We sell collectable figures and have them made under contract. The next series needs a bus robot: a poseable figure whose body is a printed tin box, in the livery of a double-decker.

1. Character: square head with beacon, ears, red eyes, spectacles and moustache; claw hands; large black shoes; bus wheels somewhere on the limbs; a winding key that is only an ornament. There is no drive.
2. It stands no taller than 150 mm and weighs no more than 70 g.
3. Head, arms, legs and key come off without tools and pack inside the shut body. That goes into our carton, 50 x 78 x 56 mm inside, where printed cards take 12 mm of the 56.
4. The collector can put the parts anywhere on the flat outside of the body. The print stays unbroken, and nothing is left behind when a part moves.
5. Head, arms and hands turn all round. Elbows bend at least 85 degrees each way from straight, knees at least 60.
6. Limbs stay where they are left, also with a 2 g prop in a claw at arm's length.
7. It stands on a shelf that slopes by 8 degrees.
8. Fingers press on an elbow with 10 N and on a knee with 15 N while that limb is held. Nothing may break.
9. No small hard part may work loose over years of handling. Buyers are adults, and use is indoors.
10. The box opens with the fingers and doesn't fall open when carried.
11. We expect 10,000 a year over all liveries, from one set of tools.
12. This is a middle-priced product. Cost matters, but a figure that sags or falls over comes back to us.
13. The maker moulds plastics and presses tin boxes. Its moulds may have one side core at most, and assembly is bench work with small presses.

The designer's answer:

**A box that swallows its own limbs**

The carton leaves 50 x 78 x 44 mm for the shut body. I make the tin 42 x 70 x 38 over its lid, which leaves about 35 mm of depth inside. A leg 34 mm long can then lie front to back, and two feet, each 17 wide, fit side by side in the 39.5 mm width. Standing, the legs take 34 mm, the body 68, and head with beacon 28: 130 in all.

The lid is the bus's front and slips over the body by nearly 10 mm. A hinged door would need knuckles on an outside edge, where limbs should cling. The slip lid costs a 1 mm step all round.

**Clinging anywhere without a hole**

Pegs in holes would be cheap, but they pierce the print and fix the places. Magnets on plain steel need neither, and under a hard pull they let go before a limb breaks. Their weakness is torque, and that governs the rest of the design.

The sheet is 0.23 mm DC01 steel, tinned. About 17,200 mm² x 0.23 x 7.85 mg/mm³ gives 31 g of the figure's 59. Sheet of 0.3 mm would add 9 g and leave almost nothing below 70.

Each shoulder has a 10 x 3 mm neodymium ring that pulls about 7 N. The seat rubs at a radius of about 6 mm; with friction 0.3 that holds 7 x 0.3 x 6 = 12.6, say 12 mN m. A straight arm with its prop asks for less than 2. The thigh is 9.8 mm wide, so a 10 mm ring would break through its sides; the hip gets an 8 x 3 ring, about 5 N. Head and key have 8 x 4 and 6 x 4 discs, about 3.7 and 2.8 N. Lifting the figure by its head asks for 0.053 kg x 9.81 = 0.5 N. All four pulls are estimates to be tried on the printed tin.

**Magnets held by plastic**

Glue on nickel ages and takes a shock each time a part snaps on. The rings therefore have countersunk holes. A 2.9 mm stud, moulded with the limb, passes through and is melted into the countersink. Cold forming would press on a brittle ring. A ring lies 0.1 mm under its seat, so only plastic touches the print. The neck's disc sits behind a 0.5 mm lip shared by the two head shells, the key's behind a collar rolled over it.

**Elbows weaker than the magnets**

Someone who bends an elbow by its claw also twists the shoulder. The claw's centre is 18.7 mm from the elbow and 38.2 from the shoulder, so an elbow that slips at 5 mN m puts 5 x 38.2 / 18.7 = 10 on a shoulder that holds 12. The elbow itself needs only about 0.5.

A hard press between pin and eye would be simplest. But a press of 0.05 mm vanishes if bore and pin scatter by 0.1. A silicone O-ring is squeezed much further: 0.25 mm on a 1 mm cord in the elbow, 0.4 on 1.5 in the knee. I estimate 5 and 22 mN m, to be tested.

The bus wheels go here and hide the joints. Each link ends in an eye, and the two eyes lie side by side on one acetal pin. A hexagon, 0.05 mm oversize, keeps the pin from turning in the upper eye, even where scatter takes the press away; the lower eye turns on it and holds the ring in a groove. A cap staked on the pin's shoulder leaves 0.2 mm of end play, so staking can't clamp the joint. Each wheel is two like halves, one on each link.

**Standing on two rubber rings**

Until it slips, a ring is a spring. About 53 g stands on the knees with its centre some 48 mm above them, so it overturns with 0.053 x 9.81 x 48 = 25 mN m per radian. The knee's ring is 60 Shore A, for an estimated 53 mN m per radian in each leg; the elbow's can be 40.

The feet are 30 x 17 mm. With toes turned out, the heels' outer corners reach about 15.5 mm behind the centre of mass, which lies about 63 mm up. That gives about 14 degrees on rigid legs, and about 12 with the rings' give.

**Arms that pass the lid**

The shoulder block holds the arm's middle 7 mm off the wall. The elbow wheel is 7.2 wide, so it clears the lid's step by 7 - 3.6 - 1 = 2.4 mm. The winding key sits on the sunk rear panel, because on the left wall it would stand 15 mm out and stop the left arm's turn. The panel's recess is nearly 38 mm wide, so the 30 mm bow turns freely there. Its 1.7 g, 13 mm further back, shift the centre of mass by only 1.7 x 13 / 59 = 0.4 mm toward the heels. The hand is TPU, because its 3.5 mm bead must squeeze through a 3 mm socket: 14%, far too much for ABS.

**Thirty-nine mouldings**

At 10,000 figures that is 390,000 mouldings a year, which rules out printing and pays for steel moulds. There are 20 shapes. Both arms share theirs, and only the feet are handed. ABS serves for shells and links, since it cements with solvent; acetal serves for pins and caps, which are staked and rub on ABS. Links part down their middle, and forearm, thigh, shin and key use the one side core allowed. The tin's wall is wrapped and lock-seamed on the underside between the legs; the end panel is double-seamed into it, turned inward.

Bought parts are six magnets and four O-rings. There are no cables.

**Order of assembly**

1. Seam the wall, join the end panel, roll the mouth, push on the lid.
2. Set and stake the magnets; close the head round its own, and cement the outer shells on the upper arms.
3. Add eyes, spectacles, ears and beacon, in that order, because the ears close the way for the spectacles' temples.
4. Cement each wheel half to its link and let it cure before the links meet, so no cement reaches the joint.
5. Press in the pin, add lower link, ring and cap, and stake.
6. Snap in the hands; cement the feet.

Hands can be replaced. Hinges can't be opened, so a worn one means a new limb.

**Check against the brief**

- Character: met. The wheels are at elbows and knees.
- Height and mass: 130 mm, met; 59 g, met by estimate, to be weighed.
- Carton: 42 x 70 x 38 mm, met. Packing all six modules inside is to be tested. Each comes off with the fingers, at an estimated 7 N or less.
- Placing anywhere: missed at the lid's skirt, where a seat can't lie flat across the 1 mm step; met on the lid's front and on the flat faces behind the skirt, with no hole for a limb in the print, though the lock seam leaves a narrow groove in the underside. Each magnet leaves with its part, so nothing stays behind. Can the buyer accept this bare band, or is a wall drawn in under a flush lid worth another press tool?
- Elbows: 100 degrees each way, met. Knees: 86 back and at least 71 forward, where the toe meets the lid, met.
- Turning all round: met for the head, whose underside passes the lid's step by 1.3 - 1 = 0.3 mm, and both arms, which pass it by 2.4; missed for the hands, since each needs its arm swung clear. A claw turned crosswise reaches 8.7 mm, and the wall is 7 away. Whether the hands' limit may stay is the buyer's choice, since a block that frees them must be deeper than 8.7 + 1 = 9.7 mm and crowds the packing.
- Limbs stay where left: missed. Rings spring back, by up to 22/53 rad = 24 degrees in a knee and an estimated 17 in an elbow, so one bends past the pose. A steel wave washer under each cap must replace the O-ring and press the eyes together, for it hardly winds up; its force has to be worked out for 3 and 22 mN m, since dry friction scatters and an elbow above 12 x 18.7 / 38.2 = 5.9 would turn the shoulder first, then tested for hold, wear and creep at the staked caps. The model below doesn't have the washers yet, nor a flush lid or a deeper shoulder block; the washers hold up its release. The prop is carried by estimate, to be tested: at the worst scatter the O-ring leaves an elbow under 1 mN m, and it needs about 0.5.
- Slope of 8 degrees: about 12 estimated, 10 with the lid off; to be tested.
- Finger loads: met by calculation in the hinges; the cemented wheel halves are to be tested. At the elbow, 10 N x 6.3 mm on a tongue 6.7 x 2.4 gives 10 MPa; at the knee, 15 N x 7.7 mm on 6.7 x 3.8 gives 7. A 15 N pull on a cap puts 5 MPa in its 2 mm stud; the washer's force has to be added once it is known. ABS bears about 40, and the stud's acetal more.
- Loose parts: to be tested. No magnet relies on glue directly, but the neck's is only as safe as the head's cemented seam, and eyes, ears, beacon, spectacles, wheel halves, shoulder covers and feet rely on cement.
- Lid: about 15 N to open, while the rest of the figure hanging from it pulls only 0.5; to be tested.
- Tooling limits: met, with no more than one side core in any mould. One set of tools: met, since no shape needs more than 4 x 10,000 = 40,000 mouldings a year and all liveries share them. Cost: not costed; tools, parts and bench time have to be priced before release.

Two weak spots remain at the hips. Pushing a knee round at the sole takes 22 / 21 = 1 N, which puts 36 mN m on a hip that peels at about 27, so the thigh must be held. The thighs also overhang the flat underside by 2.9 mm, or about 4 at a corner with the toes turned out, and a leg tips outward at only about 10 mN m. I accept that for the wider stance.

design.py (build123d, millimetres) builds the pieces and their assembly, and ends with product, the parts list, where each made piece names the folder of its shop programs. Its other words: bodies: what moves as one, the first standing still; joins: how the copies of a body hold; joints: a tree, each at 0 in the pose drawn; stops: copies that meet at the end of a range; order: each copy with the way it comes from, and how far; show: about six seconds of the product at work; yearly: how many are made in a year; spec: the ratings, loads, sizes and flows of such a product; tools: tool points with their payload. Part 1 of 2:

FILE: design.py
"""Bus robot: a tin box with a slip lid, and head, arms, legs and key that cling to it by magnets."""
import math
from collections import namedtuple

from build123d import *


# ---- Shared
DRAFT, LEAST_DRAFT = 1, 0.6
CEMENT = 0.2  # play across a cemented peg or spigot
RUN = 0.2  # play between moulded faces that pass each other
LEAD_IN = 0.3
STAKE_PLAY = 0.1  # across a stud that is staked, and across a magnet in its pocket

# ---- Magnets: stock neodymium rings with a 90 degree countersink, and plain discs; each is caught by plastic on the side toward the tin
Magnet = namedtuple("Magnet", "d h hole sink")
HIP_MAGNET = Magnet(d=8, h=3, hole=3, sink=5.5)  # pulls about 5 N on the tin
SHOULDER_MAGNET = Magnet(d=10, h=3, hole=3, sink=6)  # about 7 N, so that a shoulder holds 12 mN m
NECK_MAGNET = Magnet(d=8, h=4, hole=0, sink=0)  # about 3.7 N through its lip
KEY_MAGNET = Magnet(d=6, h=4, hole=0, sink=0)  # about 2.8 N through its lip
MAGNET_EDGE = 0.15
MAGNET_SUNK = 0.1  # a ring lies this far under its seat, and the stud's head as far under the ring, so that only the seat rubs the lacquer
LIP_T, LIP_W = 0.5, 0.6  # neck and key: a lip reaches over the magnet's edge

# ---- Tin
SHEET = 0.23  # tinplate
LID_W, LID_H, LID_R, LID_DEPTH, LID_EDGE = 42, 70, 9, 10, 1.5
TIN_DEPTH = 38  # with the lid on
STEP = 1  # from the lid down to the body
LID_PLAY = 0.1  # between the lid's curl and the wall, all round
CURL_R, CURL_ANGLE = (STEP - LID_PLAY) / 2, 270  # lid and mouth are rolled inward
PIP_D, PIP_H, PIP_PITCH = 1.6, 0.4, 36  # the lid's curl snaps 0.3 deep over two pips on each side, near the stiff corners, and rests on their flanks
PIP_BACK = 0.05  # from the middle of the curl to the foot of a pip
PIP_Z = TIN_DEPTH - LID_DEPTH + CURL_R + PIP_BACK + PIP_H + PIP_D / 2
BODY_W, BODY_H, BODY_R = LID_W - 2 * STEP, LID_H - 2 * STEP, LID_R - STEP
BODY_DEPTH = TIN_DEPTH - SHEET
PANEL_SUNK, PANEL_EDGE = 2.8, 1
HEM_R, FOLD_R, HEM_LEG = 2.5 * SHEET, 1.5 * SHEET, 1.1  # wall and end panel hook into each other in a double seam of five layers, turned inward
SEAM_Z = (3.6, BODY_DEPTH - 2)  # the lock seam runs along the underside between the hips, and stops short of both rims
HOOK_X, HOOK_LEG, SEAM_GAP, SEAM_RELIEF = 1.2, 2, 0.04, 0.5
HOOK_R = 1.5 * SHEET + SEAM_GAP
JOGGLE_R, JOGGLE_ANGLE, JOGGLE_X = 2 * SHEET, 45, 2.6
JOGGLE_L = (3 * (SHEET + SEAM_GAP) - (2 * JOGGLE_R - SHEET) * (1 - math.cos(math.radians(JOGGLE_ANGLE)))) / math.sin(math.radians(JOGGLE_ANGLE))
JOGGLE_RUN = (2 * JOGGLE_R - SHEET) * math.sin(math.radians(JOGGLE_ANGLE)) + JOGGLE_L * math.cos(math.radians(JOGGLE_ANGLE))
BUTT_X, BUTT_GAP = JOGGLE_X + 0.3, 0.1  # where the wall's ends meet in the rims

# ---- Head, from its seat on the roof
NECK_D, NECK_H = 10, 1.3
HEAD_W, HEAD_TOP, HEAD_DEPTH, HEAD_EDGE = 20.6, 22, 16, 1.3
HEAD_WALL = 1.6
HEAD_H, HEAD_MID, FACE_Y = HEAD_TOP - NECK_H, (HEAD_TOP + NECK_H) / 2, -HEAD_DEPTH / 2
HEAD_POSTS = [(5.7, 17.4), (-5.7, 17.4), (0, 9.8)]  # x and z
HEAD_PEG_D, HEAD_PEG_L, HEAD_SOCKET_L = 1.4, 2, HEAD_DEPTH / 2 - HEAD_WALL
FRONT, BACK = -1, 1
HEAD_POST_D = {FRONT: 3.5, BACK: 2.2}
NECK_RIB_W, NECK_RIB_TOP = 1.2, 5.8  # holds the magnet down on its lip
BROW_W, BROW_H, BROW_Z, BROW_PROUD = 16.8, 2.4, 18.9, 0.8
NOSE_W, NOSE_ROOT, NOSE_TIP, NOSE_END, NOSE_PROUD = 3, 13.4, 10.4, 9.4, 2.4
MOUTH_Z, MOUTH_H, MOUTH_DEPTH = 4.9, 1.3, 1.2
JAW_WALL, JAW_TOP = 2.1, 6.7
TOOTH_PITCH, TOOTH_GAP, TOOTH_PROUD, TOOTH_GAPS = 2.6, 0.4, 0.3, 7
EYE_X, EYE_Z, EYE_D, EYE_H = 5.6, 12.9, 4.8, 1.8
EYE_RING_D, EYE_RING_H = 5.7, 0.5
EYE_PEG_D, EYE_PEG_L = 2.4, 2
GLINT_D, GLINT_OFF, GLINT_DEPTH = 1.4, 0.9, 0.7
EAR_Z, EAR_ROOT_D, EAR_TIP_D, EAR_L = 11.1, 8.8, 7, 6
EAR_TAPER, EAR_DISH_D, EAR_DISH_DEPTH, EAR_BAR = 5, 4.8, 0.6, 0.9
EAR_SPIGOT_D, EAR_BORE_D, EAR_END_T = 6.4, 4.4, 1.2
BEACON_D, BEACON_H, BEACON_TOP_D = 10.6, 6, 3.6
BEACON_WAIST = [(4.8, 2.1), (4.3, 3.6), (3.5, 5.1)]  # radius, height
BEACON_SPIGOT_D, BEACON_BORE_D = 7.4, 5.4
FLUTES, FLUTE_ANGLE = 10, 19
FLUTE_FLOOR = [(4.4, 2.1), (3.8, 3.6), (3, 4.9), (2.1, 5.5)]

# ---- Spectacles with moustache: one side, as x and z on the head
SPECS_BACK, SPECS_T = FACE_Y - 1.3, 1.3
SPECS_TOP = [(1.9, 16.7), (6, 17), (12.7, 16.6)]
SPECS_SIDE = [(12.7, 15.7), (11.4, 15.7), (10.7, 14.6), (9.5, 8.9), (2.8, 8.9), (2.8, 7.8), (1.8, 7.8), (1.7, 12.5), (1, 13.3), (0, 13.3)]
BRIDGE_TOP, BRIDGE_W, BRIDGE_SUNK, SPECS_EDGE = 16.2, 3.2, 0.35, 0.3
LENS = [(2.7, 15.6), (3, 10), (8.3, 10), (9.2, 15.5)]
TEMPLE_W, TEMPLE_T, TEMPLE_HOOK, TEMPLE_GAP = 1.2, 0.9, 50, 0.05
MOUSTACHE = [(0, 6.5, 7.8, 1.1), (1.1, 5.7, 8.3, 1.7), (2.4, 5, 8.5, 2.1), (4, 4.4, 7.9, 2.2), (5.5, 4.2, 7.1, 2),
             (7.2, 4.5, 6.3, 1.6), (8.5, 5.2, 6.5, 1.3), (9.3, 6, 6.9, 1.1), (9.8, 6.8, 7.3, 0.9)]  # x, bottom, top, thickness
SPECS_PEG_X, SPECS_PEG_Z, SPECS_PEG_D, SPECS_PAD_D = 2.8, 7.1, 1.3, 2
SPECS_REST_X, SPECS_REST_Z, SPECS_REST_D = 8.6, 16.2, 1.2  # the frame's corners bear on the face

# ---- Elbow and knee wheels: two like halves, each cemented round the eye of one link before the links meet
# One O-ring between pin and lower eye holds an elbow with about 5 mN m and a knee with 22; the knee's ring is the harder, so that the figure doesn't sway on it
# The ring's bore is the pin's seat; its cord is squeezed further than ring, seat and groove scatter together
Wheel = namedtuple("Wheel", "barrel tyre half flare crown dish dish_depth eye_t pin core seat cord shore squeeze groove_l stop")
ELBOW = Wheel(barrel=5.6, tyre=6.3, half=3.6, flare=1.5, crown=2.8, dish=4.3, dish_depth=0.1, eye_t=2.4, pin=3, core=2.4,
              seat=3, cord=1, shore=40, squeeze=0.25, groove_l=1.5, stop=40)
KNEE = Wheel(barrel=6.8, tyre=7.7, half=6, flare=3.1, crown=5.1, dish=6.2, dish_depth=1.1, eye_t=3.8, pin=4, core=4.8,
             seat=3, cord=1.5, shore=60, squeeze=0.4, groove_l=2.2, stop=47)
TONGUE_W, TONGUE_ROOT = 6.7, 1
END_PLAY = RUN  # the pin's shoulder holds the cap so far beyond the two eyes; the lower link is drawn in the middle of it
WHEEL_BACK = RUN / 2  # each wheel half stands back from its eye's face, so the halves never touch
HEX_OVER, HEX_PRESS = 0.6, 0.05  # the pin's hexagon, larger than its journal, is pressed into the upper eye
CAP_STUD_D, CAP_SINK_D, CAP_SINK_ANGLE = 2, 4, 130  # the pin's end is staked into the cap's countersink, and forms the hub's boss
HUB_D, HUB_T, HUB_RIM_D, HUB_RIM_H = 7.5, 0.8, 6, 0.3
HUB_BOSS_D, HUB_BOSS_H, HUB_EYE_D = 4.2, 0.3, 1.8
STUDS, STUD_D, STUD_CIRCLE = 10, 0.55, 5.1

# ---- Arm
ARM_DEPTH, ARM_W, ARM_BEVEL = 8, 4.8, 0.6
UPPER_ARM_L, FOREARM_L = 19.5, 10.3
BLOCK_DEPTH, BLOCK_H, BLOCK_BEVEL = 13.6, 12.6, 1.7
BLOCK_IN, BLOCK_OUT, BLOCK_EDGE = 7, 3.2, 0.6  # each side of the seam
INSET_RIM, INSET_DEPTH, INSET_SLOPE = 1.5, 0.7, 30
BLOCK_WALL, BLOCK_POST_D, BLOCK_PEG_D, BLOCK_PEG_L = 1.2, 4.5, 2.2, 2.4
ARM_PEG_D, ARM_PEG_L, ARM_PEG_Y = 1.5, 1.2, 9.5
WRIST_D, WRIST_SOCKET_L, WRIST_PEG_L, WRIST_PLAY = 3, 3.2, 4.3, 0.1
BEAD_D, BEAD_BACK, BEAD_LAND, BEAD_TIP_D = 3.5, 0.15, 0.25, 2.6  # the peg's bead snaps out behind the socket and draws the hand onto its seat; it pulls out at about 20 N
NOTCH_L = 1.7  # the bead's room, open toward the tin
NUBS, NUB_R, NUB_Y, NUB_GRIP = 4, 0.7, 1.6, 0.3  # a ring of soft nubs, oversize across the socket, holds the wrist with about 5 mN m
HAND_SHORE = 90
CLAW_OD, CLAW_ID, CLAW_W, CLAW_CROWN, CLAW_OPEN, CLAW_FLAT = 17.4, 11.8, 6, 0.4, 52, 8.4
CLAW_RIDGE, CLAW_TIP_LEAN = 0.25, 7  # a ridge runs round the inside and over both tips

# ---- Leg
LEG_DEPTH, LEG_W, LEG_BEVEL = 11, 9.8, 0.8
THIGH_L, SHIN_L, FOOT_H = 13, 13.2, 7.8
TENON_DEPTH, TENON_W, TENON_L, TENON_WALL = 8.2, 6.8, 3.5, 1.1
SHIN_CORE_L = 8.5
FOOT_L, FOOT_W, FOOT_AHEAD, FOOT_OUT = 30, 17, 4, 2.7
TOE_R, HEEL_R, FOOT_EDGE, FOOT_DRAFT = 6, 2.6, 2, 3
FOOT_WALL, FOOT_RIB = 1.5, 1.1

# ---- Key
LOBE_D, LOBE_HOLE_D, LOBE_X, LOBE_Y, KEY_T, KEY_WAIST_R, KEY_EDGE = 13.6, 6.6, 8.3, 8.1, 2.2, 3.5, 0.6
STEM_D, STEM_L, STEM_BLEND = 8.4, 10.2, 0.4
STEM_CORE_D, STEM_CORE_L, COLLAR_W = 4.4, 7.8, 0.6

# ---- Where the modules sit on the tin
KNEE_Z = FOOT_H + SHIN_L
BELLY_Z = KNEE_Z + THIGH_L
TIN_Z, ROOF_Z, WALL_X = BELLY_Z + BODY_H / 2, BELLY_Z + BODY_H, BODY_W / 2
NECK_Y = 2
SHOULDER_Y, SHOULDER_Z = 2, ROOF_Z - 14
HIP_X = 10
KEY_Y, KEY_Z = TIN_DEPTH / 2 - PANEL_SUNK + SHEET, BELLY_Z + 18  # on the sunk rear panel, out of the arms' way

# ---- Pose, in degrees; side 1 is the figure's left
LEFT, RIGHT = 1, -1
HEAD_TURN = 20
ARM_SWING = {LEFT: -14, RIGHT: 27}  # forward from hanging
ELBOW_BEND = {LEFT: 57, RIGHT: 47}
WRIST_TURN = {LEFT: 5, RIGHT: 8}
TOE_OUT = {LEFT: 18, RIGHT: 19}
HIP_RANGE = {LEFT: (-59, 78), RIGHT: (-69, 81.5)}  # inward and outward from the pose, until the feet touch
KNEE_KICK = {LEFT: -71.5, RIGHT: -74.2}  # forward, until the toe touches the lid; off the tin it goes as far as it does backward
HIP_Y = {LEFT: 4, RIGHT: 0.5}  # the right leg is set half a step ahead


def tan(angle):
    return math.tan(math.radians(angle))


def bevelled(width, height, bevel):
    """A rectangle with its corners cut off."""
    with BuildSketch() as outline:
        Rectangle(width, height)
        chamfer(outline.vertices(), bevel)
    return outline.sketch


# ---------------------------------------------------------------- Tin
def strip(start, heading, *runs):
    """A section of sheet along a middle line: each run is a length, or a bend (outer radius, angle to the left)."""
    here, way = Vector(start), Vector(heading)
    with BuildSketch() as section:
        for run in runs:
            left = Vector(-way.Y, way.X) * (SHEET / 2)
            with BuildLine():
                if isinstance(run, tuple):
                    radius, angle = run
                    sides = [JernArc(here + left * k, way, radius - SHEET / 2 - k * math.copysign(SHEET / 2, angle), angle) for k in (1, -1)]
                else:
                    sides = [Line(here + left * k, here + left * k + way * run) for k in (1, -1)]
                Line(sides[0] @ 0, sides[1] @ 0)
                Line(sides[0] @ 1, sides[1] @ 1)
            make_face()
            here, way = (sides[0] @ 1 + sides[1] @ 1) / 2, sides[0] % 1
    return section.sketch


def tube(width, height, radius, section):
    """A section, drawn in x and z, led round a rounded rectangle."""
    with BuildSketch() as outline:
        RectangleRounded(width, height, radius)
    with BuildPart() as wall:
        with BuildSketch(Plane.XZ) as profile:
            add(section)
        sweep(profile.sketch, path=outline.wire())
    return wall.part


def tray(width, height, radius, edge, *skirt):
    """A drawn panel on z = 0 whose skirt rises along +Z."""
    with BuildPart() as panel:
        add(tube(width, height, radius, strip((width / 2 - edge, SHEET / 2), (1, 0), (edge, 90), *skirt)))
        with BuildSketch():
            RectangleRounded(width - 2 * edge, height - 2 * edge, radius - edge)
        extrude(amount=SHEET)
    return panel.part


def seamed_wall(section):
    """The wrapped wall, from the rear along +Z; its ends hook into each other at -Y."""
    y, (first, last) = (SHEET - BODY_H) / 2, SEAM_Z
    underside = Plane.XZ.offset(BODY_H / 2)
    with BuildPart() as wall:
        add(tube(BODY_W, BODY_H, BODY_R, section))
        with BuildSketch(underside):
            with Locations((BUTT_X, 0)):
                Rectangle(BUTT_GAP, 3 * BODY_DEPTH, align=(Align.MAX, Align.CENTER))
            with Locations((BUTT_X, (first + last) / 2)):
                Rectangle(BUTT_X - HOOK_X + SEAM_RELIEF, last - first + 2 * SEAM_RELIEF, align=(Align.MAX, Align.CENTER))
        extrude(amount=3 * CURL_R, both=True, mode=Mode.SUBTRACT)
        with BuildSketch(Plane.XY.offset(first)):
            add(strip((HOOK_X - SEAM_RELIEF, y), (1, 0), SEAM_RELIEF, (HOOK_R, 180), HOOK_LEG))
            add(strip((BUTT_X, y), (-1, 0), BUTT_X - JOGGLE_X, (JOGGLE_R, -JOGGLE_ANGLE), JOGGLE_L, (JOGGLE_R, JOGGLE_ANGLE),
                      JOGGLE_X - JOGGLE_RUN + HOOK_X, (HOOK_R, 180), HOOK_LEG))
        extrude(amount=last - first)
        for sunk, mode in ((0, Mode.ADD), (SHEET, Mode.SUBTRACT)):
            with Locations((0, 0, PIP_Z)), GridLocations(0, PIP_PITCH, 1, 2), PolarLocations(BODY_W / 2 - sunk, 2), Locations(Rot(0, 90, 0)):
                Cone(PIP_D / 2 + PIP_H, PIP_D / 2, PIP_H, align=(Align.CENTER, Align.CENTER, Align.MIN), mode=mode)
    return wall.part


def make_tin_wall():
    """Double-seamed to the end panel at the rear, rolled inward at the mouth."""
    start = (BODY_W / 2 - HEM_R, HEM_R)
    return seamed_wall(strip(start, (0, 1), HEM_LEG, (FOLD_R, 180), HEM_LEG, (HEM_R, 180), BODY_DEPTH - HEM_R - CURL_R, (CURL_R, CURL_ANGLE)))


def make_end_panel():
    """A sunk tray whose skirt is folded inward round the wall's hook."""
    return tray(BODY_W - 2 * SHEET, BODY_H - 2 * SHEET, BODY_R - SHEET, PANEL_EDGE, PANEL_SUNK - PANEL_EDGE - HEM_R, (FOLD_R, 180), HEM_LEG)


def make_tin_lid():
    return tray(LID_W, LID_H, LID_R, LID_EDGE, LID_DEPTH - LID_EDGE - CURL_R, (CURL_R, CURL_ANGLE))


# ---------------------------------------------------------------- Magnets: the seat is z = 0, the tin lies toward -Z
def magnet_body(magnet):
    with BuildPart() as body:
        Cylinder(magnet.d / 2, magnet.h, align=(Align.CENTER, Align.CENTER, Align.MIN))
        chamfer(body.edges().filter_by(GeomType.CIRCLE), MAGNET_EDGE)
        if magnet.hole:
            with Locations(Rot(180, 0, 0)):
                CounterSinkHole(magnet.hole / 2, magnet.sink / 2, magnet.h, 90)
            chamfer(body.edges().filter_by(GeomType.CIRCLE).group_by(Axis.Z)[-1].sort_by(SortBy.RADIUS)[0], MAGNET_EDGE)
    return body.part


def make_magnet():
    return magnet_body(HIP_MAGNET)


def make_shoulder_magnet():
    return magnet_body(SHOULDER_MAGNET)


def make_neck_magnet():
    return magnet_body(NECK_MAGNET)


def make_key_magnet():
    return magnet_body(KEY_MAGNET)


def magnet_pocket(magnet, sunk, lip=0):
    """The room for a magnet that lies so far under the seat, behind a lip of that width."""
    with BuildPart() as pocket:
        with BuildSketch(Plane.XY.offset(sunk)):
            Circle((magnet.d + STAKE_PLAY) / 2)
        extrude(amount=magnet.h)
        with BuildSketch():
            Circle((magnet.d + STAKE_PLAY) / 2 - lip)
        extrude(amount=sunk)
    return pocket.part


def straight_stud(root, d, volume):
    """A stud as it is moulded, from z = root toward -Z, with a lead-in and the volume that it has once staked."""
    r, edge = d / 2, LEAD_IN
    length = (volume + math.pi * edge ** 2 * (r - edge / 3)) / (math.pi * r ** 2)
    with BuildPart() as stud:
        with BuildSketch(Plane.XY.offset(root)):
            Circle(r)
        extrude(amount=-length)
        chamfer(stud.edges().sort_by(Axis.Z)[0], edge)
    return stud.part


def magnet_stud(magnet, staked):
    """Stands on the pocket's floor, and is hot-staked into the ring's countersink: a pulse-heated tip melts it and stops clear of the brittle ring."""
    r, floor, top = (magnet.hole - STAKE_PLAY) / 2, MAGNET_SUNK + magnet.h, 2 * MAGNET_SUNK
    with BuildPart() as stud:
        with BuildSketch(Plane.XZ):
            Polygon((0, top), (magnet.sink / 2 - MAGNET_SUNK, top), (r, MAGNET_SUNK + magnet.sink / 2 - r), (r, floor), (0, floor), align=None)
        revolve(axis=Axis.Z)
    with BuildPart() as rooted:
        add(stud.part if staked else straight_stud(floor, 2 * r, stud.part.volume))
        with Locations((0, 0, floor)):
            Cone(r, r + MAGNET_EDGE, MAGNET_EDGE, align=(Align.CENTER, Align.CENTER, Align.MAX))
    return rooted.part


# ---------------------------------------------------------------- Head
def head_block(way, inset=0):
    """Half the head's block, from the seam toward the front or the back."""
    with BuildPart() as block:
        with BuildSketch(Plane.XZ):
            with Locations((0, HEAD_MID)):
                Rectangle(HEAD_W - 2 * inset, HEAD_H - 2 * inset)
        extrude(amount=HEAD_DEPTH / 2 - inset, dir=(0, way, 0), taper=DRAFT)
        fillet([e for e in block.edges() if abs(e.center().Y) > 1], max(HEAD_EDGE - inset, 0.5))
    return block.part


def neck_pocket():
    """The two shells close round the magnet, and their lips shut it in."""
    return magnet_pocket(NECK_MAGNET._replace(h=NECK_MAGNET.h + STAKE_PLAY), LIP_T, LIP_W)


def head_shell(way):
    """What both shells share: wall, posts, half the neck, and half of each seat."""
    with BuildPart() as shell:
        add(head_block(way))
        add(head_block(way, HEAD_WALL), mode=Mode.SUBTRACT)
        with BuildSketch(Plane.XZ):
            with Locations(*HEAD_POSTS):
                Circle(HEAD_POST_D[way] / 2)
            with Locations((0, NECK_RIB_TOP)):
                Rectangle(NECK_RIB_W, NECK_RIB_TOP - NECK_H - HEAD_WALL / 2, align=(Align.CENTER, Align.MAX))
        extrude(amount=HEAD_DEPTH / 2 - HEAD_WALL / 2, dir=(0, way, 0), taper=-LEAST_DRAFT)
        with BuildSketch():
            Circle(NECK_D / 2)
        extrude(amount=NECK_H + HEAD_WALL / 2)
        split(bisect_by=Plane.XZ, keep=Keep.TOP if way == FRONT else Keep.BOTTOM)
        split(bisect_by=Plane.XY.rotated((way * LEAST_DRAFT, 0, 0)))
        add(neck_pocket(), mode=Mode.SUBTRACT)
        with BuildSketch(Plane.XY.offset(HEAD_TOP)):
            Circle((BEACON_SPIGOT_D + CEMENT) / 2)
        extrude(amount=-2 * HEAD_WALL, mode=Mode.SUBTRACT)
        with BuildSketch(Plane.YZ.offset(HEAD_W / 2), Plane.YZ.offset(-HEAD_W / 2)):
            with Locations((0, EAR_Z)):
                Circle((EAR_SPIGOT_D + CEMENT) / 2)
        extrude(amount=2 * HEAD_WALL, both=True, mode=Mode.SUBTRACT)
    return shell.part


def make_head_front():
    face = Plane.XZ.offset(-FACE_Y)
    with BuildPart() as mouth:  # the slot runs round to the seam; the teeth stand in it
        with BuildSketch(Plane.XZ):
            with Locations((0, MOUTH_Z)):
                Rectangle(2 * HEAD_W, MOUTH_H)
        extrude(amount=HEAD_DEPTH, taper=-LEAST_DRAFT)
        with BuildPart(mode=Mode.SUBTRACT):
            add(head_block(FRONT, MOUTH_DEPTH - TOOTH_PROUD))
            with Locations((0, FACE_Y, MOUTH_Z)), GridLocations(TOOTH_PITCH, 0, TOOTH_GAPS, 1):
                Box(TOOTH_GAP, 2 * MOUTH_DEPTH, 2 * MOUTH_H, mode=Mode.SUBTRACT)
    with BuildPart() as jaw:  # the wall is thicker behind the slot
        with BuildSketch(Plane.XZ):
            Rectangle(2 * HEAD_W, 2 * JAW_TOP)
        extrude(amount=HEAD_DEPTH, taper=-LEAST_DRAFT)
        add(head_block(FRONT, HEAD_WALL / 2), mode=Mode.INTERSECT)
        add(head_block(FRONT, JAW_WALL), mode=Mode.SUBTRACT)
        add(neck_pocket(), mode=Mode.SUBTRACT)
    with BuildPart() as nose:
        with BuildSketch(Plane.YZ):
            Polygon((FACE_Y + 0.5, NOSE_END), (FACE_Y + 0.5, BROW_Z), (FACE_Y - BROW_PROUD, BROW_Z), (FACE_Y - BROW_PROUD, NOSE_ROOT),
                    (FACE_Y - NOSE_PROUD, NOSE_TIP), (FACE_Y - NOSE_PROUD + 0.4, NOSE_END), align=None)
        extrude(amount=NOSE_W / 2, both=True)
        with BuildSketch(face.offset(-0.5)):
            with Locations((0, BROW_Z)):
                RectangleRounded(BROW_W, BROW_H, 0.6)
        extrude(amount=BROW_PROUD + 0.5)
        fillet([e for e in nose.edges() if e.bounding_box().max.Y < FACE_Y - BROW_PROUD / 2 and not (e.length > 1 and abs(e.center().X) < 0.1 and NOSE_END + 0.1 < e.center().Z < BROW_Z)], 0.4)
    with BuildPart() as front:
        add(head_shell(FRONT))
        add(jaw.part)
        add(mouth.part, mode=Mode.SUBTRACT)
        add(nose.part)
        with BuildSketch(face):
            with Locations((EYE_X, EYE_Z), (-EYE_X, EYE_Z)):
                Circle(EYE_RING_D / 2)
        extrude(amount=EYE_RING_H)
        with BuildSketch(face.offset(EYE_RING_H)):
            with Locations((EYE_X, EYE_Z), (-EYE_X, EYE_Z)):
                Circle((EYE_PEG_D + CEMENT) / 2)
            with Locations((SPECS_PEG_X, SPECS_PEG_Z), (-SPECS_PEG_X, SPECS_PEG_Z)):
                Circle((SPECS_PEG_D + CEMENT) / 2)
        extrude(amount=-EYE_RING_H - JAW_WALL, mode=Mode.SUBTRACT)
        with BuildSketch(Plane.XZ):
            with Locations(*HEAD_POSTS):
                Circle((HEAD_PEG_D + CEMENT) / 2)
        extrude(amount=HEAD_SOCKET_L, mode=Mode.SUBTRACT)
    return front.part


def make_head_back():
    with BuildPart() as back:
        add(head_shell(BACK))
        with BuildSketch(Plane.XZ):
            with Locations(*HEAD_POSTS):
                Circle(HEAD_PEG_D / 2)
        extrude(amount=HEAD_PEG_L)
        chamfer(back.edges().group_by(Axis.Y)[0], LEAD_IN)
    return back.part


def make_eye():
    with BuildPart() as eye:
        with BuildSketch(Plane.XZ):
            with BuildLine():
                dome = Spline((EYE_D / 2, 0), (0.35 * EYE_D, 0.72 * EYE_H), (0, EYE_H), tangents=((-0.1, 1), (-1, 0)))
                Polyline(dome @ 1, (0, -EYE_PEG_L), (EYE_PEG_D / 2 - LEAD_IN, -EYE_PEG_L), (EYE_PEG_D / 2, LEAD_IN - EYE_PEG_L), (EYE_PEG_D / 2, 0), dome @ 0)
            make_face()
        revolve(axis=Axis.Z)
        with BuildSketch(Plane.XY.offset(EYE_H - GLINT_DEPTH)):
            with Locations((GLINT_OFF, GLINT_OFF)):
                Circle(GLINT_D / 2)
        extrude(amount=EYE_H, mode=Mode.SUBTRACT)
    return eye.part


def make_ear():
    floor = EAR_L - EAR_DISH_DEPTH
    with BuildPart() as ear:
        with BuildSketch(Plane.XZ) as profile:
            with BuildLine():
                flank = TangentArc((EAR_ROOT_D / 2, 0), (EAR_TIP_D / 2, EAR_L), tangent=(-tan(EAR_TAPER), 1))
                Polyline(flank @ 1, (EAR_DISH_D / 2, EAR_L), (EAR_DISH_D / 2 - 0.1, floor), (0, floor), (0, floor - EAR_END_T),
                         (EAR_BORE_D / 2 - 0.2, floor - EAR_END_T), (EAR_BORE_D / 2, -HEAD_WALL), (EAR_SPIGOT_D / 2 - LEAD_IN, -HEAD_WALL),
                         (EAR_SPIGOT_D / 2, LEAD_IN - HEAD_WALL), (EAR_SPIGOT_D / 2, 0), flank @ 0)
            make_face()
            fillet(profile.vertices().group_by(Axis.Y)[-1].sort_by(Axis.X)[-1], 0.5)
        revolve(axis=Axis.Z)
        with BuildSketch(Plane.XY.offset(floor)):
            Rectangle(EAR_DISH_D + 0.2, EAR_BAR)
            Rectangle(EAR_BAR, EAR_DISH_D + 0.2)
        extrude(amount=EAR_DISH_DEPTH - 0.1)
    return ear.part


def make_beacon():
    with BuildPart() as flute:
        with BuildSketch(Plane.XZ):
            with BuildLine():
                floor = Spline(*FLUTE_FLOOR)
                Polyline(floor @ 1, (FLUTE_FLOOR[-1][0], BEACON_H + 1), (BEACON_D, BEACON_H + 1), (BEACON_D, FLUTE_FLOOR[0][1]), floor @ 0)
            make_face()
        revolve(axis=Axis.Z, revolution_arc=FLUTE_ANGLE)
    with BuildPart() as beacon:
        with BuildSketch(Plane.XZ):
            with BuildLine():
                dome = Spline((BEACON_D / 2, 0), *BEACON_WAIST, (BEACON_TOP_D / 2, BEACON_H), tangents=((-0.15, 1), (-1, 0)))
                room = RadiusArc((BEACON_BORE_D / 2 - 0.1, BEACON_H - 4), (0.4, BEACON_H - 1.6), -2.4)
                Polyline(dome @ 1, (0, BEACON_H), (0, BEACON_H - 1.6), room @ 1)
                Polyline(room @ 0, (BEACON_BORE_D / 2, -HEAD_WALL), (BEACON_SPIGOT_D / 2 - LEAD_IN, -HEAD_WALL),
                         (BEACON_SPIGOT_D / 2, LEAD_IN - HEAD_WALL), (BEACON_SPIGOT_D / 2, 0), dome @ 0)
            make_face()
        revolve(axis=Axis.Z)
        with PolarLocations(0, FLUTES, start_angle=180 / FLUTES - FLUTE_ANGLE / 2):
            add(flute.part, mode=Mode.SUBTRACT)
    return beacon.part


def make_spectacles():
    back = Plane.XZ.offset(-SPECS_BACK)
    tip_x, tip_top = SPECS_TOP[-1]
    tip_bottom = SPECS_SIDE[0][1]
    with BuildPart() as curl:  # one side of the moustache
        for x, bottom, top, thick in MOUSTACHE:
            with BuildSketch(Plane.YZ.offset(x)):
                with BuildLine():
                    crown = Bezier((SPECS_BACK, bottom), (SPECS_BACK - thick * 4 / 3, bottom), (SPECS_BACK - thick * 4 / 3, top), (SPECS_BACK, top))
                    Line(crown @ 1, crown @ 0)
                make_face()
        loft()
    with BuildPart() as temple:  # lies on the ear and hooks behind it
        ear_r = EAR_ROOT_D / 2 + TEMPLE_GAP
        with BuildSketch(Plane.YZ.offset(tip_x)):
            with BuildLine():
                under = CenterArc((0, EAR_Z), ear_r, 90, -TEMPLE_HOOK)
                over = CenterArc((0, EAR_Z), ear_r + TEMPLE_T, 90, -TEMPLE_HOOK)
                Polyline(under @ 0, (SPECS_BACK, tip_bottom), (SPECS_BACK, tip_top), over @ 0)
                Line(under @ 1, over @ 1)
            make_face()
        extrude(amount=-TEMPLE_W)
        with BuildSketch(back):
            with Locations((tip_x - TEMPLE_W / 2, EAR_Z)):
                Rectangle(TEMPLE_W, HEAD_H)
        extrude(amount=-HEAD_DEPTH, taper=LEAST_DRAFT, mode=Mode.INTERSECT)
    with BuildPart() as specs:
        with BuildSketch(back) as frame:
            with BuildLine():
                brow = ThreePointArc(*SPECS_TOP)
                Polyline(brow @ 1, *SPECS_SIDE, (0, BRIDGE_TOP))
                TangentArc((0, BRIDGE_TOP), brow @ 0, tangent=(1, 0))
            make_face()
            fillet([v for v in frame.vertices() if 9 < v.X < tip_x - 1], 0.8)
            with BuildSketch(mode=Mode.SUBTRACT) as lens:
                Polygon(*LENS, align=None)
                fillet(lens.vertices(), 0.6)
        extrude(amount=SPECS_T)
        fillet([e for e in specs.edges().group_by(Axis.Y)[0] if e.center().X > 0.01], SPECS_EDGE)
        with BuildSketch(back.offset(SPECS_T - BRIDGE_SUNK)):
            with Locations((0, BRIDGE_TOP)):
                Rectangle(BRIDGE_W, HEAD_H)
        extrude(amount=SPECS_T, taper=-INSET_SLOPE, mode=Mode.SUBTRACT)
        add(curl.part)
        add(temple.part)
        with BuildSketch(back):
            with Locations((SPECS_PEG_X, SPECS_PEG_Z)):
                Circle(SPECS_PAD_D / 2)
            with Locations((SPECS_REST_X, SPECS_REST_Z)):
                Circle(SPECS_REST_D / 2)
        extrude(amount=SPECS_BACK - FACE_Y)
        with BuildSketch(back):
            with Locations((SPECS_PEG_X, SPECS_PEG_Z)):
                Circle(SPECS_PEG_D / 2)
        extrude(amount=SPECS_BACK - FACE_Y - HEAD_WALL)
        mirror(about=Plane.YZ)
    return specs.part


# ---------------------------------------------------------------- Elbow and knee: the pivot is Z, the links lie along Y
def tread(wheel, gap=0):
    """The wheel's outline from its middle, over the barrel and the flare, to the tyre's crown."""
    r, lean = wheel.barrel + gap, wheel.flare * tan(DRAFT)
    start, end = Vector(r + lean, wheel.flare - gap / 2), Vector(wheel.tyre + gap, wheel.crown - gap / 2)
    with BuildLine() as line:
        Line((r, 0), start)
        flare = TangentArc(start, (start + end) / 2, tangent=(0, 1))
        TangentArc(flare @ 1, end, tangent=flare % 1)
    return line.line, end


def wheel_room(wheel):
    """What the links' hollow ends leave free: the wheel with its play, and all beyond their stop faces."""
    line, end = tread(wheel, RUN)
    with BuildPart() as room:
        with BuildSketch(Plane.XZ):
            with BuildLine():
                add(line)
                Polyline(end, (end.X, 2 * wheel.half), (0, 2 * wheel.half), (0, 0), (wheel.barrel + RUN, 0))
            make_face()
        revolve(axis=Axis.Z)
        mirror(about=Plane.XY)
        reach = 2 * wheel.tyre
        with BuildSketch():
            Polygon((0, 0), (reach, -reach / tan(wheel.stop)), (reach, reach / tan(wheel.stop)), align=None)
            mirror(about=Plane.YZ)
        extrude(amount=2 * wheel.half, both=True)
    return room.part


def link_eye(wheel, way, side, play=0):
    """A link's eye on one side of the middle, as wide as the hub, with its tongue toward +Y (way 1) or -Y."""
    with BuildPart() as eye:
        with BuildSketch(Plane.XY.offset(side * wheel.eye_t)):
            Circle((HUB_D + play) / 2)
        extrude(amount=-side * wheel.eye_t, taper=-LEAST_DRAFT)
        with BuildSketch(Plane.XY.offset(side * wheel.eye_t)):
            with Locations((0, way * (wheel.tyre + TONGUE_ROOT) / 2)):
                Rectangle(TONGUE_W + play, wheel.tyre + TONGUE_ROOT)
        extrude(amount=-side * wheel.eye_t, taper=-LEAST_DRAFT)
    return eye.part


def ring_place(wheel):
    """The O-ring along the pivot, in the middle of the lower eye's groove."""
    return END_PLAY / 2 + wheel.eye_t - wheel.groove_l / 2


def bar_section(depth, width, bevel):
    """A link's section: bevelled corners, and draft from the parting in its middle."""
    x, z = depth / 2, width / 2
    lean = (z - bevel) * tan(DRAFT)
    side = [(x - lean - bevel, -z), (x - lean, bevel - z), (x, 0), (x - lean, z - bevel), (x - lean - bevel, z)]
    with BuildSketch() as section:
        Polygon(*side, *[(-u, -v) for u, v in side], align=None)
    return section.sketch


def link(wheel, section, length, way):
    """An upper (way 1) or lower link: a bar with a hollow end, and an eye on one side of the middle; the upper eye holds the pin, the lower runs on it and is grooved for the O-ring."""
    with BuildPart() as bar:
        with BuildSketch(Plane.XZ):
            add(section)
        extrude(amount=length, dir=(0, way, 0))
        add(wheel_room(wheel), mode=Mode.SUBTRACT)
        add(link_eye(wheel, way, -way))
        if way > 0:
            with BuildSketch(Plane.XY.offset(-wheel.eye_t)):
                RegularPolygon((wheel.pin + HEX_OVER) / 2, 6, major_radius=False)
            extrude(amount=wheel.eye_t, mode=Mode.SUBTRACT)
            chamfer(bar.edges(Select.LAST).group_by(Axis.Z)[0], LEAD_IN / 2)
        else:
            groove = wheel.seat + 2 * (wheel.cord - wheel.squeeze)
            with Locations((0, 0, wheel.eye_t)):
                Hole((wheel.pin + RUN) / 2, wheel.eye_t)
                CounterSinkHole(groove / 2, (groove + wheel.squeeze) / 2, wheel.groove_l, 60)
    return bar.part


def wheel_half(wheel):
    line, end = tread(wheel)
    shoulder, bore = wheel.half - wheel.crown, (HUB_D + CEMENT) / 2
    with BuildPart() as half:
        with BuildSketch(Plane.XZ):
            with BuildLine():
                add(line)
                side = TangentArc(end, (wheel.tyre - shoulder, wheel.half), tangent=(0, 1))
                Polyline(side @ 1, (wheel.dish, wheel.half), (bore, wheel.half - wheel.dish_depth), (bore, 0), (wheel.barrel, 0))
            make_face()
        revolve(axis=Axis.Z)
        add(link_eye(wheel, -1, 1, CEMENT), mode=Mode.SUBTRACT)
        split(bisect_by=Plane.XY.offset(WHEEL_BACK))
    return half.part


def make_elbow_wheel_half():
    return wheel_half(ELBOW)


def make_knee_wheel_half():
    return wheel_half(KNEE)


def hub():
    """A bus wheel's hub with ten studs, on z = 0."""
    r, rim = HUB_D / 2, HUB_T + HUB_RIM_H
    with BuildPart() as disc:
        with BuildSketch(Plane.XZ):
            Polygon((0, 0), (r, 0), (r, rim), (r - 0.3, rim), (HUB_RIM_D / 2, HUB_T), (0, HUB_T), align=None)
        revolve(axis=Axis.Z)
        with BuildSketch(Plane.XY.offset(HUB_T)):
            with PolarLocations(STUD_CIRCLE / 2, STUDS):
                Circle(STUD_D / 2)
        extrude(amount=HUB_BOSS_H)
    return disc.part


def hub_boss():
    """The ring in the middle of a hub."""
    outer, inner, top = HUB_BOSS_D / 2, HUB_EYE_D / 2, HUB_T + HUB_BOSS_H
    with BuildPart() as boss:
        with BuildSketch(Plane.XZ):
            Polygon((outer, HUB_T), (outer - 0.1, top), (inner, top), (inner - 0.1, HUB_T), align=None)
        revolve(axis=Axis.Z)
    return boss.part


def hinge_pin(wheel, staked):
    """From the hub toward -Z: a hexagon for the upper eye, a journal for the lower, a seat for the O-ring, a shoulder for the cap, and the stud that holds it."""
    length, r = 2 * wheel.eye_t + END_PLAY, CAP_STUD_D / 2
    with BuildPart() as head:
        with BuildSketch(Plane.XZ):
            Polygon((0, 0), (r, 0), (r, HUB_T - (CAP_SINK_D / 2 - r) / tan(CAP_SINK_ANGLE / 2)), (CAP_SINK_D / 2, HUB_T), (0, HUB_T), align=None)
        revolve(axis=Axis.Z)
        add(hub_boss())
    with BuildPart() as pin:
        with BuildSketch():
            RegularPolygon((wheel.pin + HEX_OVER + HEX_PRESS) / 2, 6, major_radius=False)
        extrude(amount=RUN - wheel.eye_t)
        chamfer(pin.edges().group_by(Axis.Z)[0], RUN)
        with BuildSketch():
            Circle(wheel.seat / 2)
        extrude(amount=-length)
        chamfer(pin.edges().sort_by(Axis.Z)[0], LEAD_IN, LEAD_IN / 3, reference=pin.faces().filter_by(GeomType.CYLINDER)[0])
        if wheel.pin > wheel.seat:
            with BuildSketch():
                Circle(wheel.pin / 2)
            extrude(amount=wheel.groove_l - 2 * wheel.eye_t)
            fillet(pin.faces().filter_by(Plane.XY).sort_by(Axis.Z)[1].edges(), RUN)
        add(hub())
        add(hub_boss())
        with BuildSketch(Plane.XY.offset(HUB_T)):
            Circle(HUB_EYE_D / 2 - 0.1)
        extrude(amount=-wheel.core, taper=DRAFT, mode=Mode.SUBTRACT)
        add(Pos(0, 0, -length) * Rot(180, 0, 0) * head.part if staked else straight_stud(-length, CAP_STUD_D, head.part.volume))
    return pin.part


def make_elbow_pin(staked=True):
    return hinge_pin(ELBOW, staked)


def make_knee_pin(staked=True):
    return hinge_pin(KNEE, staked)


def make_hub_cap():
    with BuildPart() as cap:
        add(hub())
        with Locations((0, 0, HUB_T)):
            CounterSinkHole((CAP_STUD_D + STAKE_PLAY) / 2, CAP_SINK_D / 2, HUB_T, CAP_SINK_ANGLE)
    return cap.part


def o_ring(wheel):
    with BuildPart() as ring:
        Torus((wheel.seat + wheel.cord) / 2, wheel.cord / 2)
    return ring.part


def make_friction_ring():
    return o_ring(KNEE)


def make_elbow_ring():
    return o_ring(ELBOW)


# ---------------------------------------------------------------- Arm: Z points away from the tin
def block_outline(inset=0):
    return Pos(0, UPPER_ARM_L) * bevelled(BLOCK_DEPTH - 2 * inset, BLOCK_H - 2 * inset, BLOCK_BEVEL - 0.6 * inset)


def make_upper_arm(staked=True):
    """The inner shell: the shoulder's seat and magnet, half the bar, and the elbow's eye."""
    hollow = BLOCK_IN - MAGNET_SUNK - SHOULDER_MAGNET.h - BLOCK_WALL
    with BuildPart() as arm:
        add(link(ELBOW, bar_section(ARM_DEPTH, ARM_W, ARM_BEVEL), UPPER_ARM_L, 1))
        split(bisect_by=Plane.XY, keep=Keep.BOTTOM)
        extrude(block_outline(), -BLOCK_IN, taper=DRAFT)
        chamfer(arm.edges().group_by(Axis.Z)[0], LEAD_IN)
        extrude(block_outline(BLOCK_WALL), -hollow, taper=DRAFT, mode=Mode.SUBTRACT)
        with BuildSketch(Plane.XY.offset(-hollow)):
            with Locations((0, UPPER_ARM_L)):
                Circle(BLOCK_POST_D / 2)
        extrude(amount=hollow - RUN, taper=DRAFT)
        with Locations((0, UPPER_ARM_L, -BLOCK_IN)):
            add(magnet_pocket(SHOULDER_MAGNET, MAGNET_SUNK), mode=Mode.SUBTRACT)
            add(magnet_stud(SHOULDER_MAGNET, staked))
        with Locations((0, UPPER_ARM_L)):
            Hole((BLOCK_PEG_D + CEMENT) / 2, hollow)
        with Locations((0, ARM_PEG_Y)):
            Hole((ARM_PEG_D + CEMENT) / 2, ARM_PEG_L + RUN)
    return arm.part


def make_shoulder_cover():
    """The outer shell, with the sunk panel."""
    roof = BLOCK_OUT - INSET_DEPTH - BLOCK_WALL
    with BuildPart() as cover:
        add(link(ELBOW, bar_section(ARM_DEPTH, ARM_W, ARM_BEVEL), UPPER_ARM_L, 1))
        split(bisect_by=Plane.XY, keep=Keep.TOP)
        extrude(block_outline(), BLOCK_OUT, taper=DRAFT)
        chamfer(cover.edges().group_by(Axis.Z)[-1], BLOCK_EDGE)
        extrude(Pos(0, 0, BLOCK_OUT) * block_outline(INSET_RIM), -INSET_DEPTH, taper=INSET_SLOPE, mode=Mode.SUBTRACT)
        extrude(block_outline(BLOCK_WALL), roof, taper=DRAFT, mode=Mode.SUBTRACT)
        for y, d, root, tip in ((UPPER_ARM_L, BLOCK_PEG_D, roof, -BLOCK_PEG_L), (ARM_PEG_Y, ARM_PEG_D, 0, -ARM_PEG_L)):
            with BuildSketch(Plane.XY.offset(root)):
                with Locations((0, y)):
                    Circle(d / 2)
            extrude(amount=tip - root)
            chamfer(cover.edges(Select.LAST).sort_by(Axis.Z)[0], LEAD_IN)
    return cover.part


def bead_notch():
    """The room behind the wrist's socket: round over the bead, and open toward -Z."""
    r = (BEAD_D + RUN) / 2
    with BuildPart() as notch:
        with BuildSketch(Plane.XZ.offset(FOREARM_L - WRIST_SOCKET_L)):
            with BuildLine():
                roof = ThreePointArc((r, 0), (0, r), (-r, 0))
                Polyline(roof @ 1, (-r - ARM_W * tan(DRAFT), -ARM_W), (r + ARM_W * tan(DRAFT), -ARM_W), roof @ 0)
            make_face()
        extrude(amount=-NOTCH_L)
    return notch.part


def make_forearm():
    with BuildPart() as forearm:
        add(link(ELBOW, bar_section(ARM_DEPTH, ARM_W, ARM_BEVEL), FOREARM_L, -1))
        with Locations(Plane.XZ.offset(FOREARM_L)):
            CounterSinkHole(WRIST_D / 2, WRIST_D / 2 + RUN, WRIST_SOCKET_L, 90)
        add(bead_notch(), mode=Mode.SUBTRACT)
    return forearm.part


def make_hand():
    """An open ring about Z; the wrist's peg points to +Y."""
    outer, inner, side, peg = CLAW_OD / 2, CLAW_ID / 2, CLAW_W / 2, (WRIST_D - WRIST_PLAY) / 2
    with BuildPart() as hand:
        with BuildSketch(Plane.XZ) as section:
            with BuildLine():
                crown = ThreePointArc((outer - CLAW_CROWN, -side), (outer, 0), (outer - CLAW_CROWN, side))
                Polyline(crown @ 1, (inner + CLAW_RIDGE, side), (inner, 0), (inner + CLAW_RIDGE, -side), crown @ 0)
            make_face()
            fillet([v for v in section.vertices() if abs(v.Y) > 1], 0.3)
        revolve(axis=Axis.Z)
        with BuildSketch():
            Polygon((0, 0), (-CLAW_OD * tan(CLAW_OPEN), -CLAW_OD), (CLAW_OD * tan(CLAW_OPEN), -CLAW_OD), align=None)
        extrude(amount=CLAW_W, both=True, taper=-CLAW_TIP_LEAN, mode=Mode.SUBTRACT)
        split(bisect_by=Plane.XZ.offset(-CLAW_FLAT), keep=Keep.TOP)
        with BuildSketch(Plane((0, CLAW_FLAT, 0))):
            with BuildLine():
                root = TangentArc((peg + RUN, 0), (peg, RUN), tangent=(-1, 0))
                Polyline(root @ 1, (peg, WRIST_SOCKET_L - BEAD_BACK), (BEAD_D / 2, WRIST_SOCKET_L + BEAD_BACK), (BEAD_D / 2, WRIST_SOCKET_L + BEAD_BACK + BEAD_LAND),
                         (BEAD_TIP_D / 2, WRIST_PEG_L), (0, WRIST_PEG_L), (0, 0), root @ 0)
            make_face()
        revolve(axis=Axis.Y)
        with Locations(Plane.XZ.offset(-CLAW_FLAT - NUB_Y)), PolarLocations((WRIST_D + NUB_GRIP) / 2 - NUB_R, NUBS):
            Sphere(NUB_R, rotation=(0, 0, 180))
    return hand.part


# ---------------------------------------------------------------- Leg
def make_thigh(staked=True):
    with BuildPart() as thigh:
        add(link(KNEE, bar_section(LEG_DEPTH, LEG_W, LEG_BEVEL), THIGH_L, 1))
        with Locations(Plane.XZ.offset(-THIGH_L)):
            add(magnet_pocket(HIP_MAGNET, MAGNET_SUNK), mode=Mode.SUBTRACT)
            add(magnet_stud(HIP_MAGNET, staked))
    return thigh.part


def make_shin():
    with BuildPart() as shin:
        add(link(KNEE, bar_section(LEG_DEPTH, LEG_W, LEG_BEVEL), SHIN_L, -1))
        with BuildSketch(Plane.XZ.offset(SHIN_L)):
            add(bar_section(TENON_DEPTH, TENON_W, LEG_BEVEL))
        extrude(amount=TENON_L, taper=DRAFT)
        chamfer(shin.edges().group_by(Axis.Y)[0], LEAD_IN)
        with BuildSketch(Plane.XZ.offset(SHIN_L + TENON_L)):
            RectangleRounded(TENON_DEPTH - 2 * TENON_WALL, TENON_W - 2 * TENON_WALL, 1)
        extrude(amount=-SHIN_CORE_L, taper=DRAFT, mode=Mode.SUBTRACT)
    return shin.part


def shoe(side, inset=0):
    """The foot's outer body, or the room in it; the leg stands over the origin, the toe points to -Y."""
    with BuildPart() as body:
        with BuildSketch():
            with Locations((side * FOOT_OUT, -FOOT_AHEAD)):
                Rectangle(FOOT_W - 2 * inset, FOOT_L - 2 * inset)
        extrude(amount=FOOT_H - inset, taper=FOOT_DRAFT)
        fillet(body.edges().group_by(Axis.Z)[-1].sort_by(Axis.Y)[0], TOE_R - inset)
        fillet(body.edges().group_by(Axis.Z)[-1].sort_by(Axis.Y)[-1], HEEL_R - inset)
        fillet([e for e in body.edges() if e.center().Z > 0.1 and abs(e.center().X - side * FOOT_OUT) > 1], FOOT_EDGE - inset)
    return body.part


def socket():
    """The room for the shin's tenon in the top of a foot."""
    with BuildPart() as room:
        with BuildSketch(Plane.XY.offset(FOOT_H)):
            add(bevelled(TENON_W + CEMENT, TENON_DEPTH + CEMENT, LEG_BEVEL))
        extrude(amount=-TENON_L, taper=DRAFT)
    return room.part


def make_left_foot():
    mouth = FOOT_H - TENON_L
    with BuildPart() as inside:  # the socket's collar runs into the inner wall; two ribs brace it
        with BuildSketch(Plane.XY.offset(mouth)):
            with Locations((-FOOT_OUT / 2, 0)):
                RectangleRounded(TENON_W + 2 * TENON_WALL + FOOT_OUT, TENON_DEPTH + 2 * TENON_WALL, 1)
            Rectangle(FOOT_RIB, 2 * FOOT_L)
            Rectangle(2 * FOOT_W, FOOT_RIB)
        extrude(amount=TENON_L)
        add(shoe(LEFT, FOOT_WALL / 2), mode=Mode.INTERSECT)
    with BuildPart() as shell:
        add(shoe(LEFT))
        add(shoe(LEFT, FOOT_WALL), mode=Mode.SUBTRACT)
        add(inside.part)
        add(socket(), mode=Mode.SUBTRACT)
    return shell.part


def make_right_foot():
    with BuildPart() as right:
        mirror(make_left_foot(), about=Plane.YZ)
    return right.part


# ---------------------------------------------------------------- Key: the stem is X, from its seat
def make_key(staked=True):
    """A collar round the magnet's pocket is rolled down into the lip."""
    pocket = (KEY_MAGNET.d + STAKE_PLAY) / 2
    with BuildPart() as key:
        with BuildSketch() as bow:
            with Locations((LOBE_X, LOBE_Y), (LOBE_X, -LOBE_Y)):
                Circle(LOBE_D / 2)
            with Locations((LOBE_X - 1, 0)):
                Rectangle(STEM_D / 2, 2 * LOBE_Y)
            waist = LOBE_X + math.sqrt((LOBE_D / 2 + KEY_WAIST_R) ** 2 - LOBE_Y ** 2)
            Polygon((LOBE_X, -LOBE_Y), (waist, 0), (LOBE_X, LOBE_Y), align=None)
            with Locations((waist, 0)):
                Circle(KEY_WAIST_R, mode=Mode.SUBTRACT)
            with Locations((LOBE_X, LOBE_Y), (LOBE_X, -LOBE_Y)):
                Circle(LOBE_HOLE_D / 2, mode=Mode.SUBTRACT)
        extrude(amount=KEY_T / 2, both=True)
        fillet(key.edges().filter_by(GeomType.CIRCLE), KEY_EDGE)
        with BuildSketch() as stem:
            Rectangle(STEM_L, STEM_D / 2, align=Align.MIN)
            fillet(stem.vertices().group_by(Axis.X)[-1].sort_by(Axis.Y)[-1], STEM_D / 2 - 0.5)
        revolve(axis=Axis.X)
        fillet(key.edges(Select.NEW), STEM_BLEND)
        with BuildSketch() as core:
            Polygon((0, 0), (STEM_CORE_L, 0), (STEM_CORE_L, STEM_CORE_D / 2 - STEM_CORE_L * tan(DRAFT)), (0, STEM_CORE_D / 2), align=None)
            fillet(core.vertices().group_by(Axis.X)[-1].sort_by(Axis.Y)[-1], STEM_CORE_D / 3)
        revolve(axis=Axis.X, mode=Mode.SUBTRACT)
        with Locations(Plane.YZ):
            add(magnet_pocket(KEY_MAGNET, LIP_T, LIP_W if staked else 0), mode=Mode.SUBTRACT)
        if not staked:
            with BuildSketch(Plane.YZ) as collar:
                Circle(pocket + COLLAR_W)
                Circle(pocket, mode=Mode.SUBTRACT)
            extrude(amount=-LIP_T * math.pi * (pocket ** 2 - (pocket - LIP_W) ** 2) / collar.sketch.area)
    return key.part

# ---------------------------------------------------------------- Places
SIDES = (LEFT, RIGHT)
NECK = Pos(0, NECK_Y, ROOF_Z) * Rot(0, 0, HEAD_TURN)
KEY_SEAT = Pos(0, KEY_Y, KEY_Z) * Rot(0, 0, 90)
FLIP = Rot(180, 0, 0)


def sideways(side):
    """Z points out to that side, and Y up."""
    return Plane((0, 0, 0), x_dir=(0, side, 0), z_dir=(side, 0, 0)).location


SHOULDER = {s: Pos(s * (WALL_X + BLOCK_IN), SHOULDER_Y, SHOULDER_Z) * Rot(-ARM_SWING[s], 0, 0) * sideways(s) for s in SIDES}
UPPER = {s: SHOULDER[s] * Pos(0, -UPPER_ARM_L) for s in SIDES}
LOWER = {s: UPPER[s] * Pos(0, 0, END_PLAY / 2) * Rot(0, 0, -s * ELBOW_BEND[s]) for s in SIDES}
CLAW = {s: LOWER[s] * Pos(0, -FOREARM_L - CLAW_FLAT) * Rot(0, WRIST_TURN[s], 0) for s in SIDES}
HIP = {s: Pos(s * HIP_X, HIP_Y[s], BELLY_Z) * Rot(0, 0, s * TOE_OUT[s]) for s in SIDES}
KNEES = {s: HIP[s] * Pos(0, 0, -THIGH_L) * sideways(s) for s in SIDES}
SHINS = {s: KNEES[s] * Pos(0, 0, END_PLAY / 2) for s in SIDES}
SOLE = {s: HIP[s] * Pos(s * END_PLAY / 2, 0, -BELLY_Z) for s in SIDES}

if __name__ == "__main__":
    eye, ear, magnet, shoulder_magnet = make_eye(), make_ear(), make_magnet(), make_shoulder_magnet()
    upper_arm, cover, forearm, hand = make_upper_arm(), make_shoulder_cover(), make_forearm(), make_hand()
    thigh, shin = make_thigh(), make_shin()
    elbow_half, knee_half = make_elbow_wheel_half(), make_knee_wheel_half()
    elbow_pin, knee_pin, cap = make_elbow_pin(), make_knee_pin(), make_hub_cap()
    elbow_ring, knee_ring = make_elbow_ring(), make_friction_ring()
    assembly = Compound(children=[
        Pos(0, TIN_DEPTH / 2, TIN_Z) * Rot(90, 0, 0) * make_tin_wall(),  # Tin wall-1
        Pos(0, TIN_DEPTH / 2 - PANEL_SUNK, TIN_Z) * Rot(-90, 0, 0) * make_end_panel(),  # End panel-1
        Pos(0, -TIN_DEPTH / 2, TIN_Z) * Rot(-90, 0, 0) * make_tin_lid(),  # Tin lid-1
        NECK * make_head_front(),  # Head front-1
        NECK * make_head_back(),  # Head back-1
        NECK * Pos(0, 0, HEAD_TOP) * make_beacon(),  # Beacon-1
        *[NECK * Pos(s * EYE_X, FACE_Y - EYE_RING_H, EYE_Z) * Rot(90, 0, 0) * eye for s in SIDES],  # Eye
        *[NECK * Pos(s * HEAD_W / 2, 0, EAR_Z) * sideways(s) * ear for s in SIDES],  # Ear
        NECK * make_spectacles(),  # Spectacles-1
        *[UPPER[s] * upper_arm for s in SIDES],  # Upper arm
        *[UPPER[s] * cover for s in SIDES],  # Shoulder cover
        *[UPPER[s] * FLIP * elbow_half for s in SIDES],  # Elbow wheel half
        *[LOWER[s] * elbow_half for s in SIDES],  # Elbow wheel half
        *[UPPER[s] * FLIP * Pos(0, 0, ELBOW.eye_t) * elbow_pin for s in SIDES],  # Elbow pin
        *[UPPER[s] * Pos(0, 0, ELBOW.eye_t + END_PLAY) * cap for s in SIDES],  # Hub cap
        *[UPPER[s] * Pos(0, 0, ring_place(ELBOW)) * elbow_ring for s in SIDES],  # Elbow ring
        *[LOWER[s] * forearm for s in SIDES],  # Forearm
        *[CLAW[s] * hand for s in SIDES],  # Hand
        *[KNEES[s] * thigh for s in SIDES],  # Thigh
        *[KNEES[s] * FLIP * knee_half for s in SIDES],  # Knee wheel half
        *[SHINS[s] * knee_half for s in SIDES],  # Knee wheel half
        *[KNEES[s] * FLIP * Pos(0, 0, KNEE.eye_t) * knee_pin for s in SIDES],  # Knee pin
        *[KNEES[s] * Pos(0, 0, KNEE.eye_t + END_PLAY) * cap for s in SIDES],  # Hub cap
        *[KNEES[s] * Pos(0, 0, ring_place(KNEE)) * knee_ring for s in SIDES],  # Friction ring
        *[SHINS[s] * shin for s in SIDES],  # Shin
        SOLE[LEFT] * make_left_foot(),  # Left foot-1
        SOLE[RIGHT] * make_right_foot(),  # Right foot-1
        KEY_SEAT * make_key(),  # Key-1
        *[SHOULDER[s] * Pos(0, 0, MAGNET_SUNK - BLOCK_IN) * shoulder_magnet for s in SIDES],  # Shoulder magnet
        *[HIP[s] * FLIP * Pos(0, 0, MAGNET_SUNK) * magnet for s in SIDES],  # Magnet
        NECK * Pos(0, 0, LIP_T) * make_neck_magnet(),  # Neck magnet-1
        KEY_SEAT * Pos(LIP_T, 0) * Rot(0, 90, 0) * make_key_magnet(),  # Key magnet-1
    ])

# ---------------------------------------------------------------- Product
CREAM, BLUE, BLACK, SILVER = "#e4de94 plastic", "#2f9df4 plastic", "#15151b plastic", "#d3d6dc paint"
MADE = {
    "Tin wall": ("steel DC01", "#3f9bf5 paint"),  # all three are tinplate, printed and lacquered in the flat before they are formed
    "End panel": ("steel DC01", "#3f9bf5 paint"),
    "Tin lid": ("steel DC01", "#3f9bf5 paint"),
    "Head front": ("ABS", CREAM),
    "Head back": ("ABS", CREAM),
    "Beacon": ("ABS", "#fa6428 plastic"),
    "Eye": ("ABS", "#dc3420 plastic"),
    "Ear": ("ABS", SILVER),
    "Spectacles": ("ABS", BLACK),
    "Upper arm": ("ABS", CREAM),
    "Shoulder cover": ("ABS", CREAM),
    "Elbow wheel half": ("ABS", BLACK),
    "Elbow pin": ("acetal (POM)", BLUE),
    "Hub cap": ("acetal (POM)", BLUE),
    "Forearm": ("ABS", BLUE),
    "Hand": ("TPU", BLUE),
    "Thigh": ("ABS", BLUE),
    "Knee wheel half": ("ABS", BLACK),
    "Knee pin": ("acetal (POM)", BLUE),
    "Shin": ("ABS", BLUE),
    "Left foot": ("ABS", BLACK),
    "Right foot": ("ABS", BLACK),
    "Key": ("ABS", SILVER),
}

NAME = {LEFT: "left", RIGHT: "right"}
FOOT = {LEFT: "Left foot-1", RIGHT: "Right foot-1"}
WALL = "Tin wall-1"
PULLED_OFF, SLID_OFF = 35, 20


def at(place, *point):
    return list((place * Pos(*point)).position)


def toward(place, *direction):
    return list((place * Pos(*direction)).position - place.position)


def put(copy, side, travel=10):
    return {"put": [copy], "from": side, "travel": travel}


# Head, arms, legs and key have no pin: a magnet pulls each flat seat onto the plain steel, and friction holds place and angle.
def magnet_seat(name, body, point, off, about, magnet, travel, turn=None, **more):
    return {"name": name, "type": "turn-slide", "on": "tin", "moves": body, "at": point, "axis": off, "about": about, "loose": True,
            "range": {"slide": [0, travel], "turn": turn} if turn else [0, travel], "holds_by": [magnet, WALL], **more}


def lower_link(name, link, half, place):
    """A lower link gets its wheel half aside, and the cement cures before it meets the upper link."""
    return {"group": name, "steps": [{"put": [link]}, put(half, toward(place, 0, 0, 1))]}


def hinge_steps(half, lower, pin, ring, cap, place):
    """The upper link's wheel half is cemented and cures. The rest is dry: the pin, the lower link and the ring over it, and the cap, which is staked."""
    outside, inside = toward(place, 0, 0, 1), toward(place, 0, 0, -1)
    return [put(half, inside), put(pin, inside, 14), put(f"@{lower}", outside, 16), put(ring, outside), put(cap, outside)]


def ring_magnet(magnet, grams):
    return {"bought": f"countersunk ring magnet {magnet.d} x {magnet.h}, hole {magnet.hole}, NdFeB N35, nickel plated", "finish": "chrome", "grams": grams}


pieces = {name: {"folder": name.lower().replace(" ", "_"), "material": material, "finish": finish} for name, (material, finish) in MADE.items()}
for name in ("Tin wall", "End panel", "Upper arm", "Thigh", "Key", "Elbow pin", "Knee pin"):
    pieces[name]["set"] = True
pieces["Hand"]["hardness"] = f"{HAND_SHORE} Shore A"
# The rings sit on the pin and are squeezed by the lower eye; they may slip on either
for name, wheel in (("Friction ring", KNEE), ("Elbow ring", ELBOW)):
    pieces[name] = {"bought": f"ORING {wheel.seat}x{wheel.cord}", "material": "silicone", "hardness": f"{wheel.shore} Shore A"}
pieces["Magnet"] = ring_magnet(HIP_MAGNET, 0.9)
pieces["Shoulder magnet"] = ring_magnet(SHOULDER_MAGNET, 1.5)
pieces["Neck magnet"] = {"bought": f"MAGNET {NECK_MAGNET.d}x{NECK_MAGNET.h}"}
pieces["Key magnet"] = {"bought": f"MAGNET {KEY_MAGNET.d}x{KEY_MAGNET.h}"}

face_parts = ["Head back-1", "Beacon-1", "Eye-1", "Eye-2", "Ear-1", "Ear-2", "Spectacles-1"]
bodies = {"tin": [WALL, "End panel-1"], "lid": ["Tin lid-1"], "key": ["Key-1", "Key magnet-1"], "head": ["Head front-1", *face_parts, "Neck magnet-1"]}
joins = [["End panel-1", WALL, "crimp"], ["Key-1", "Key magnet-1", "stake"], *[[copy, "Head front-1", "glue"] for copy in face_parts]]
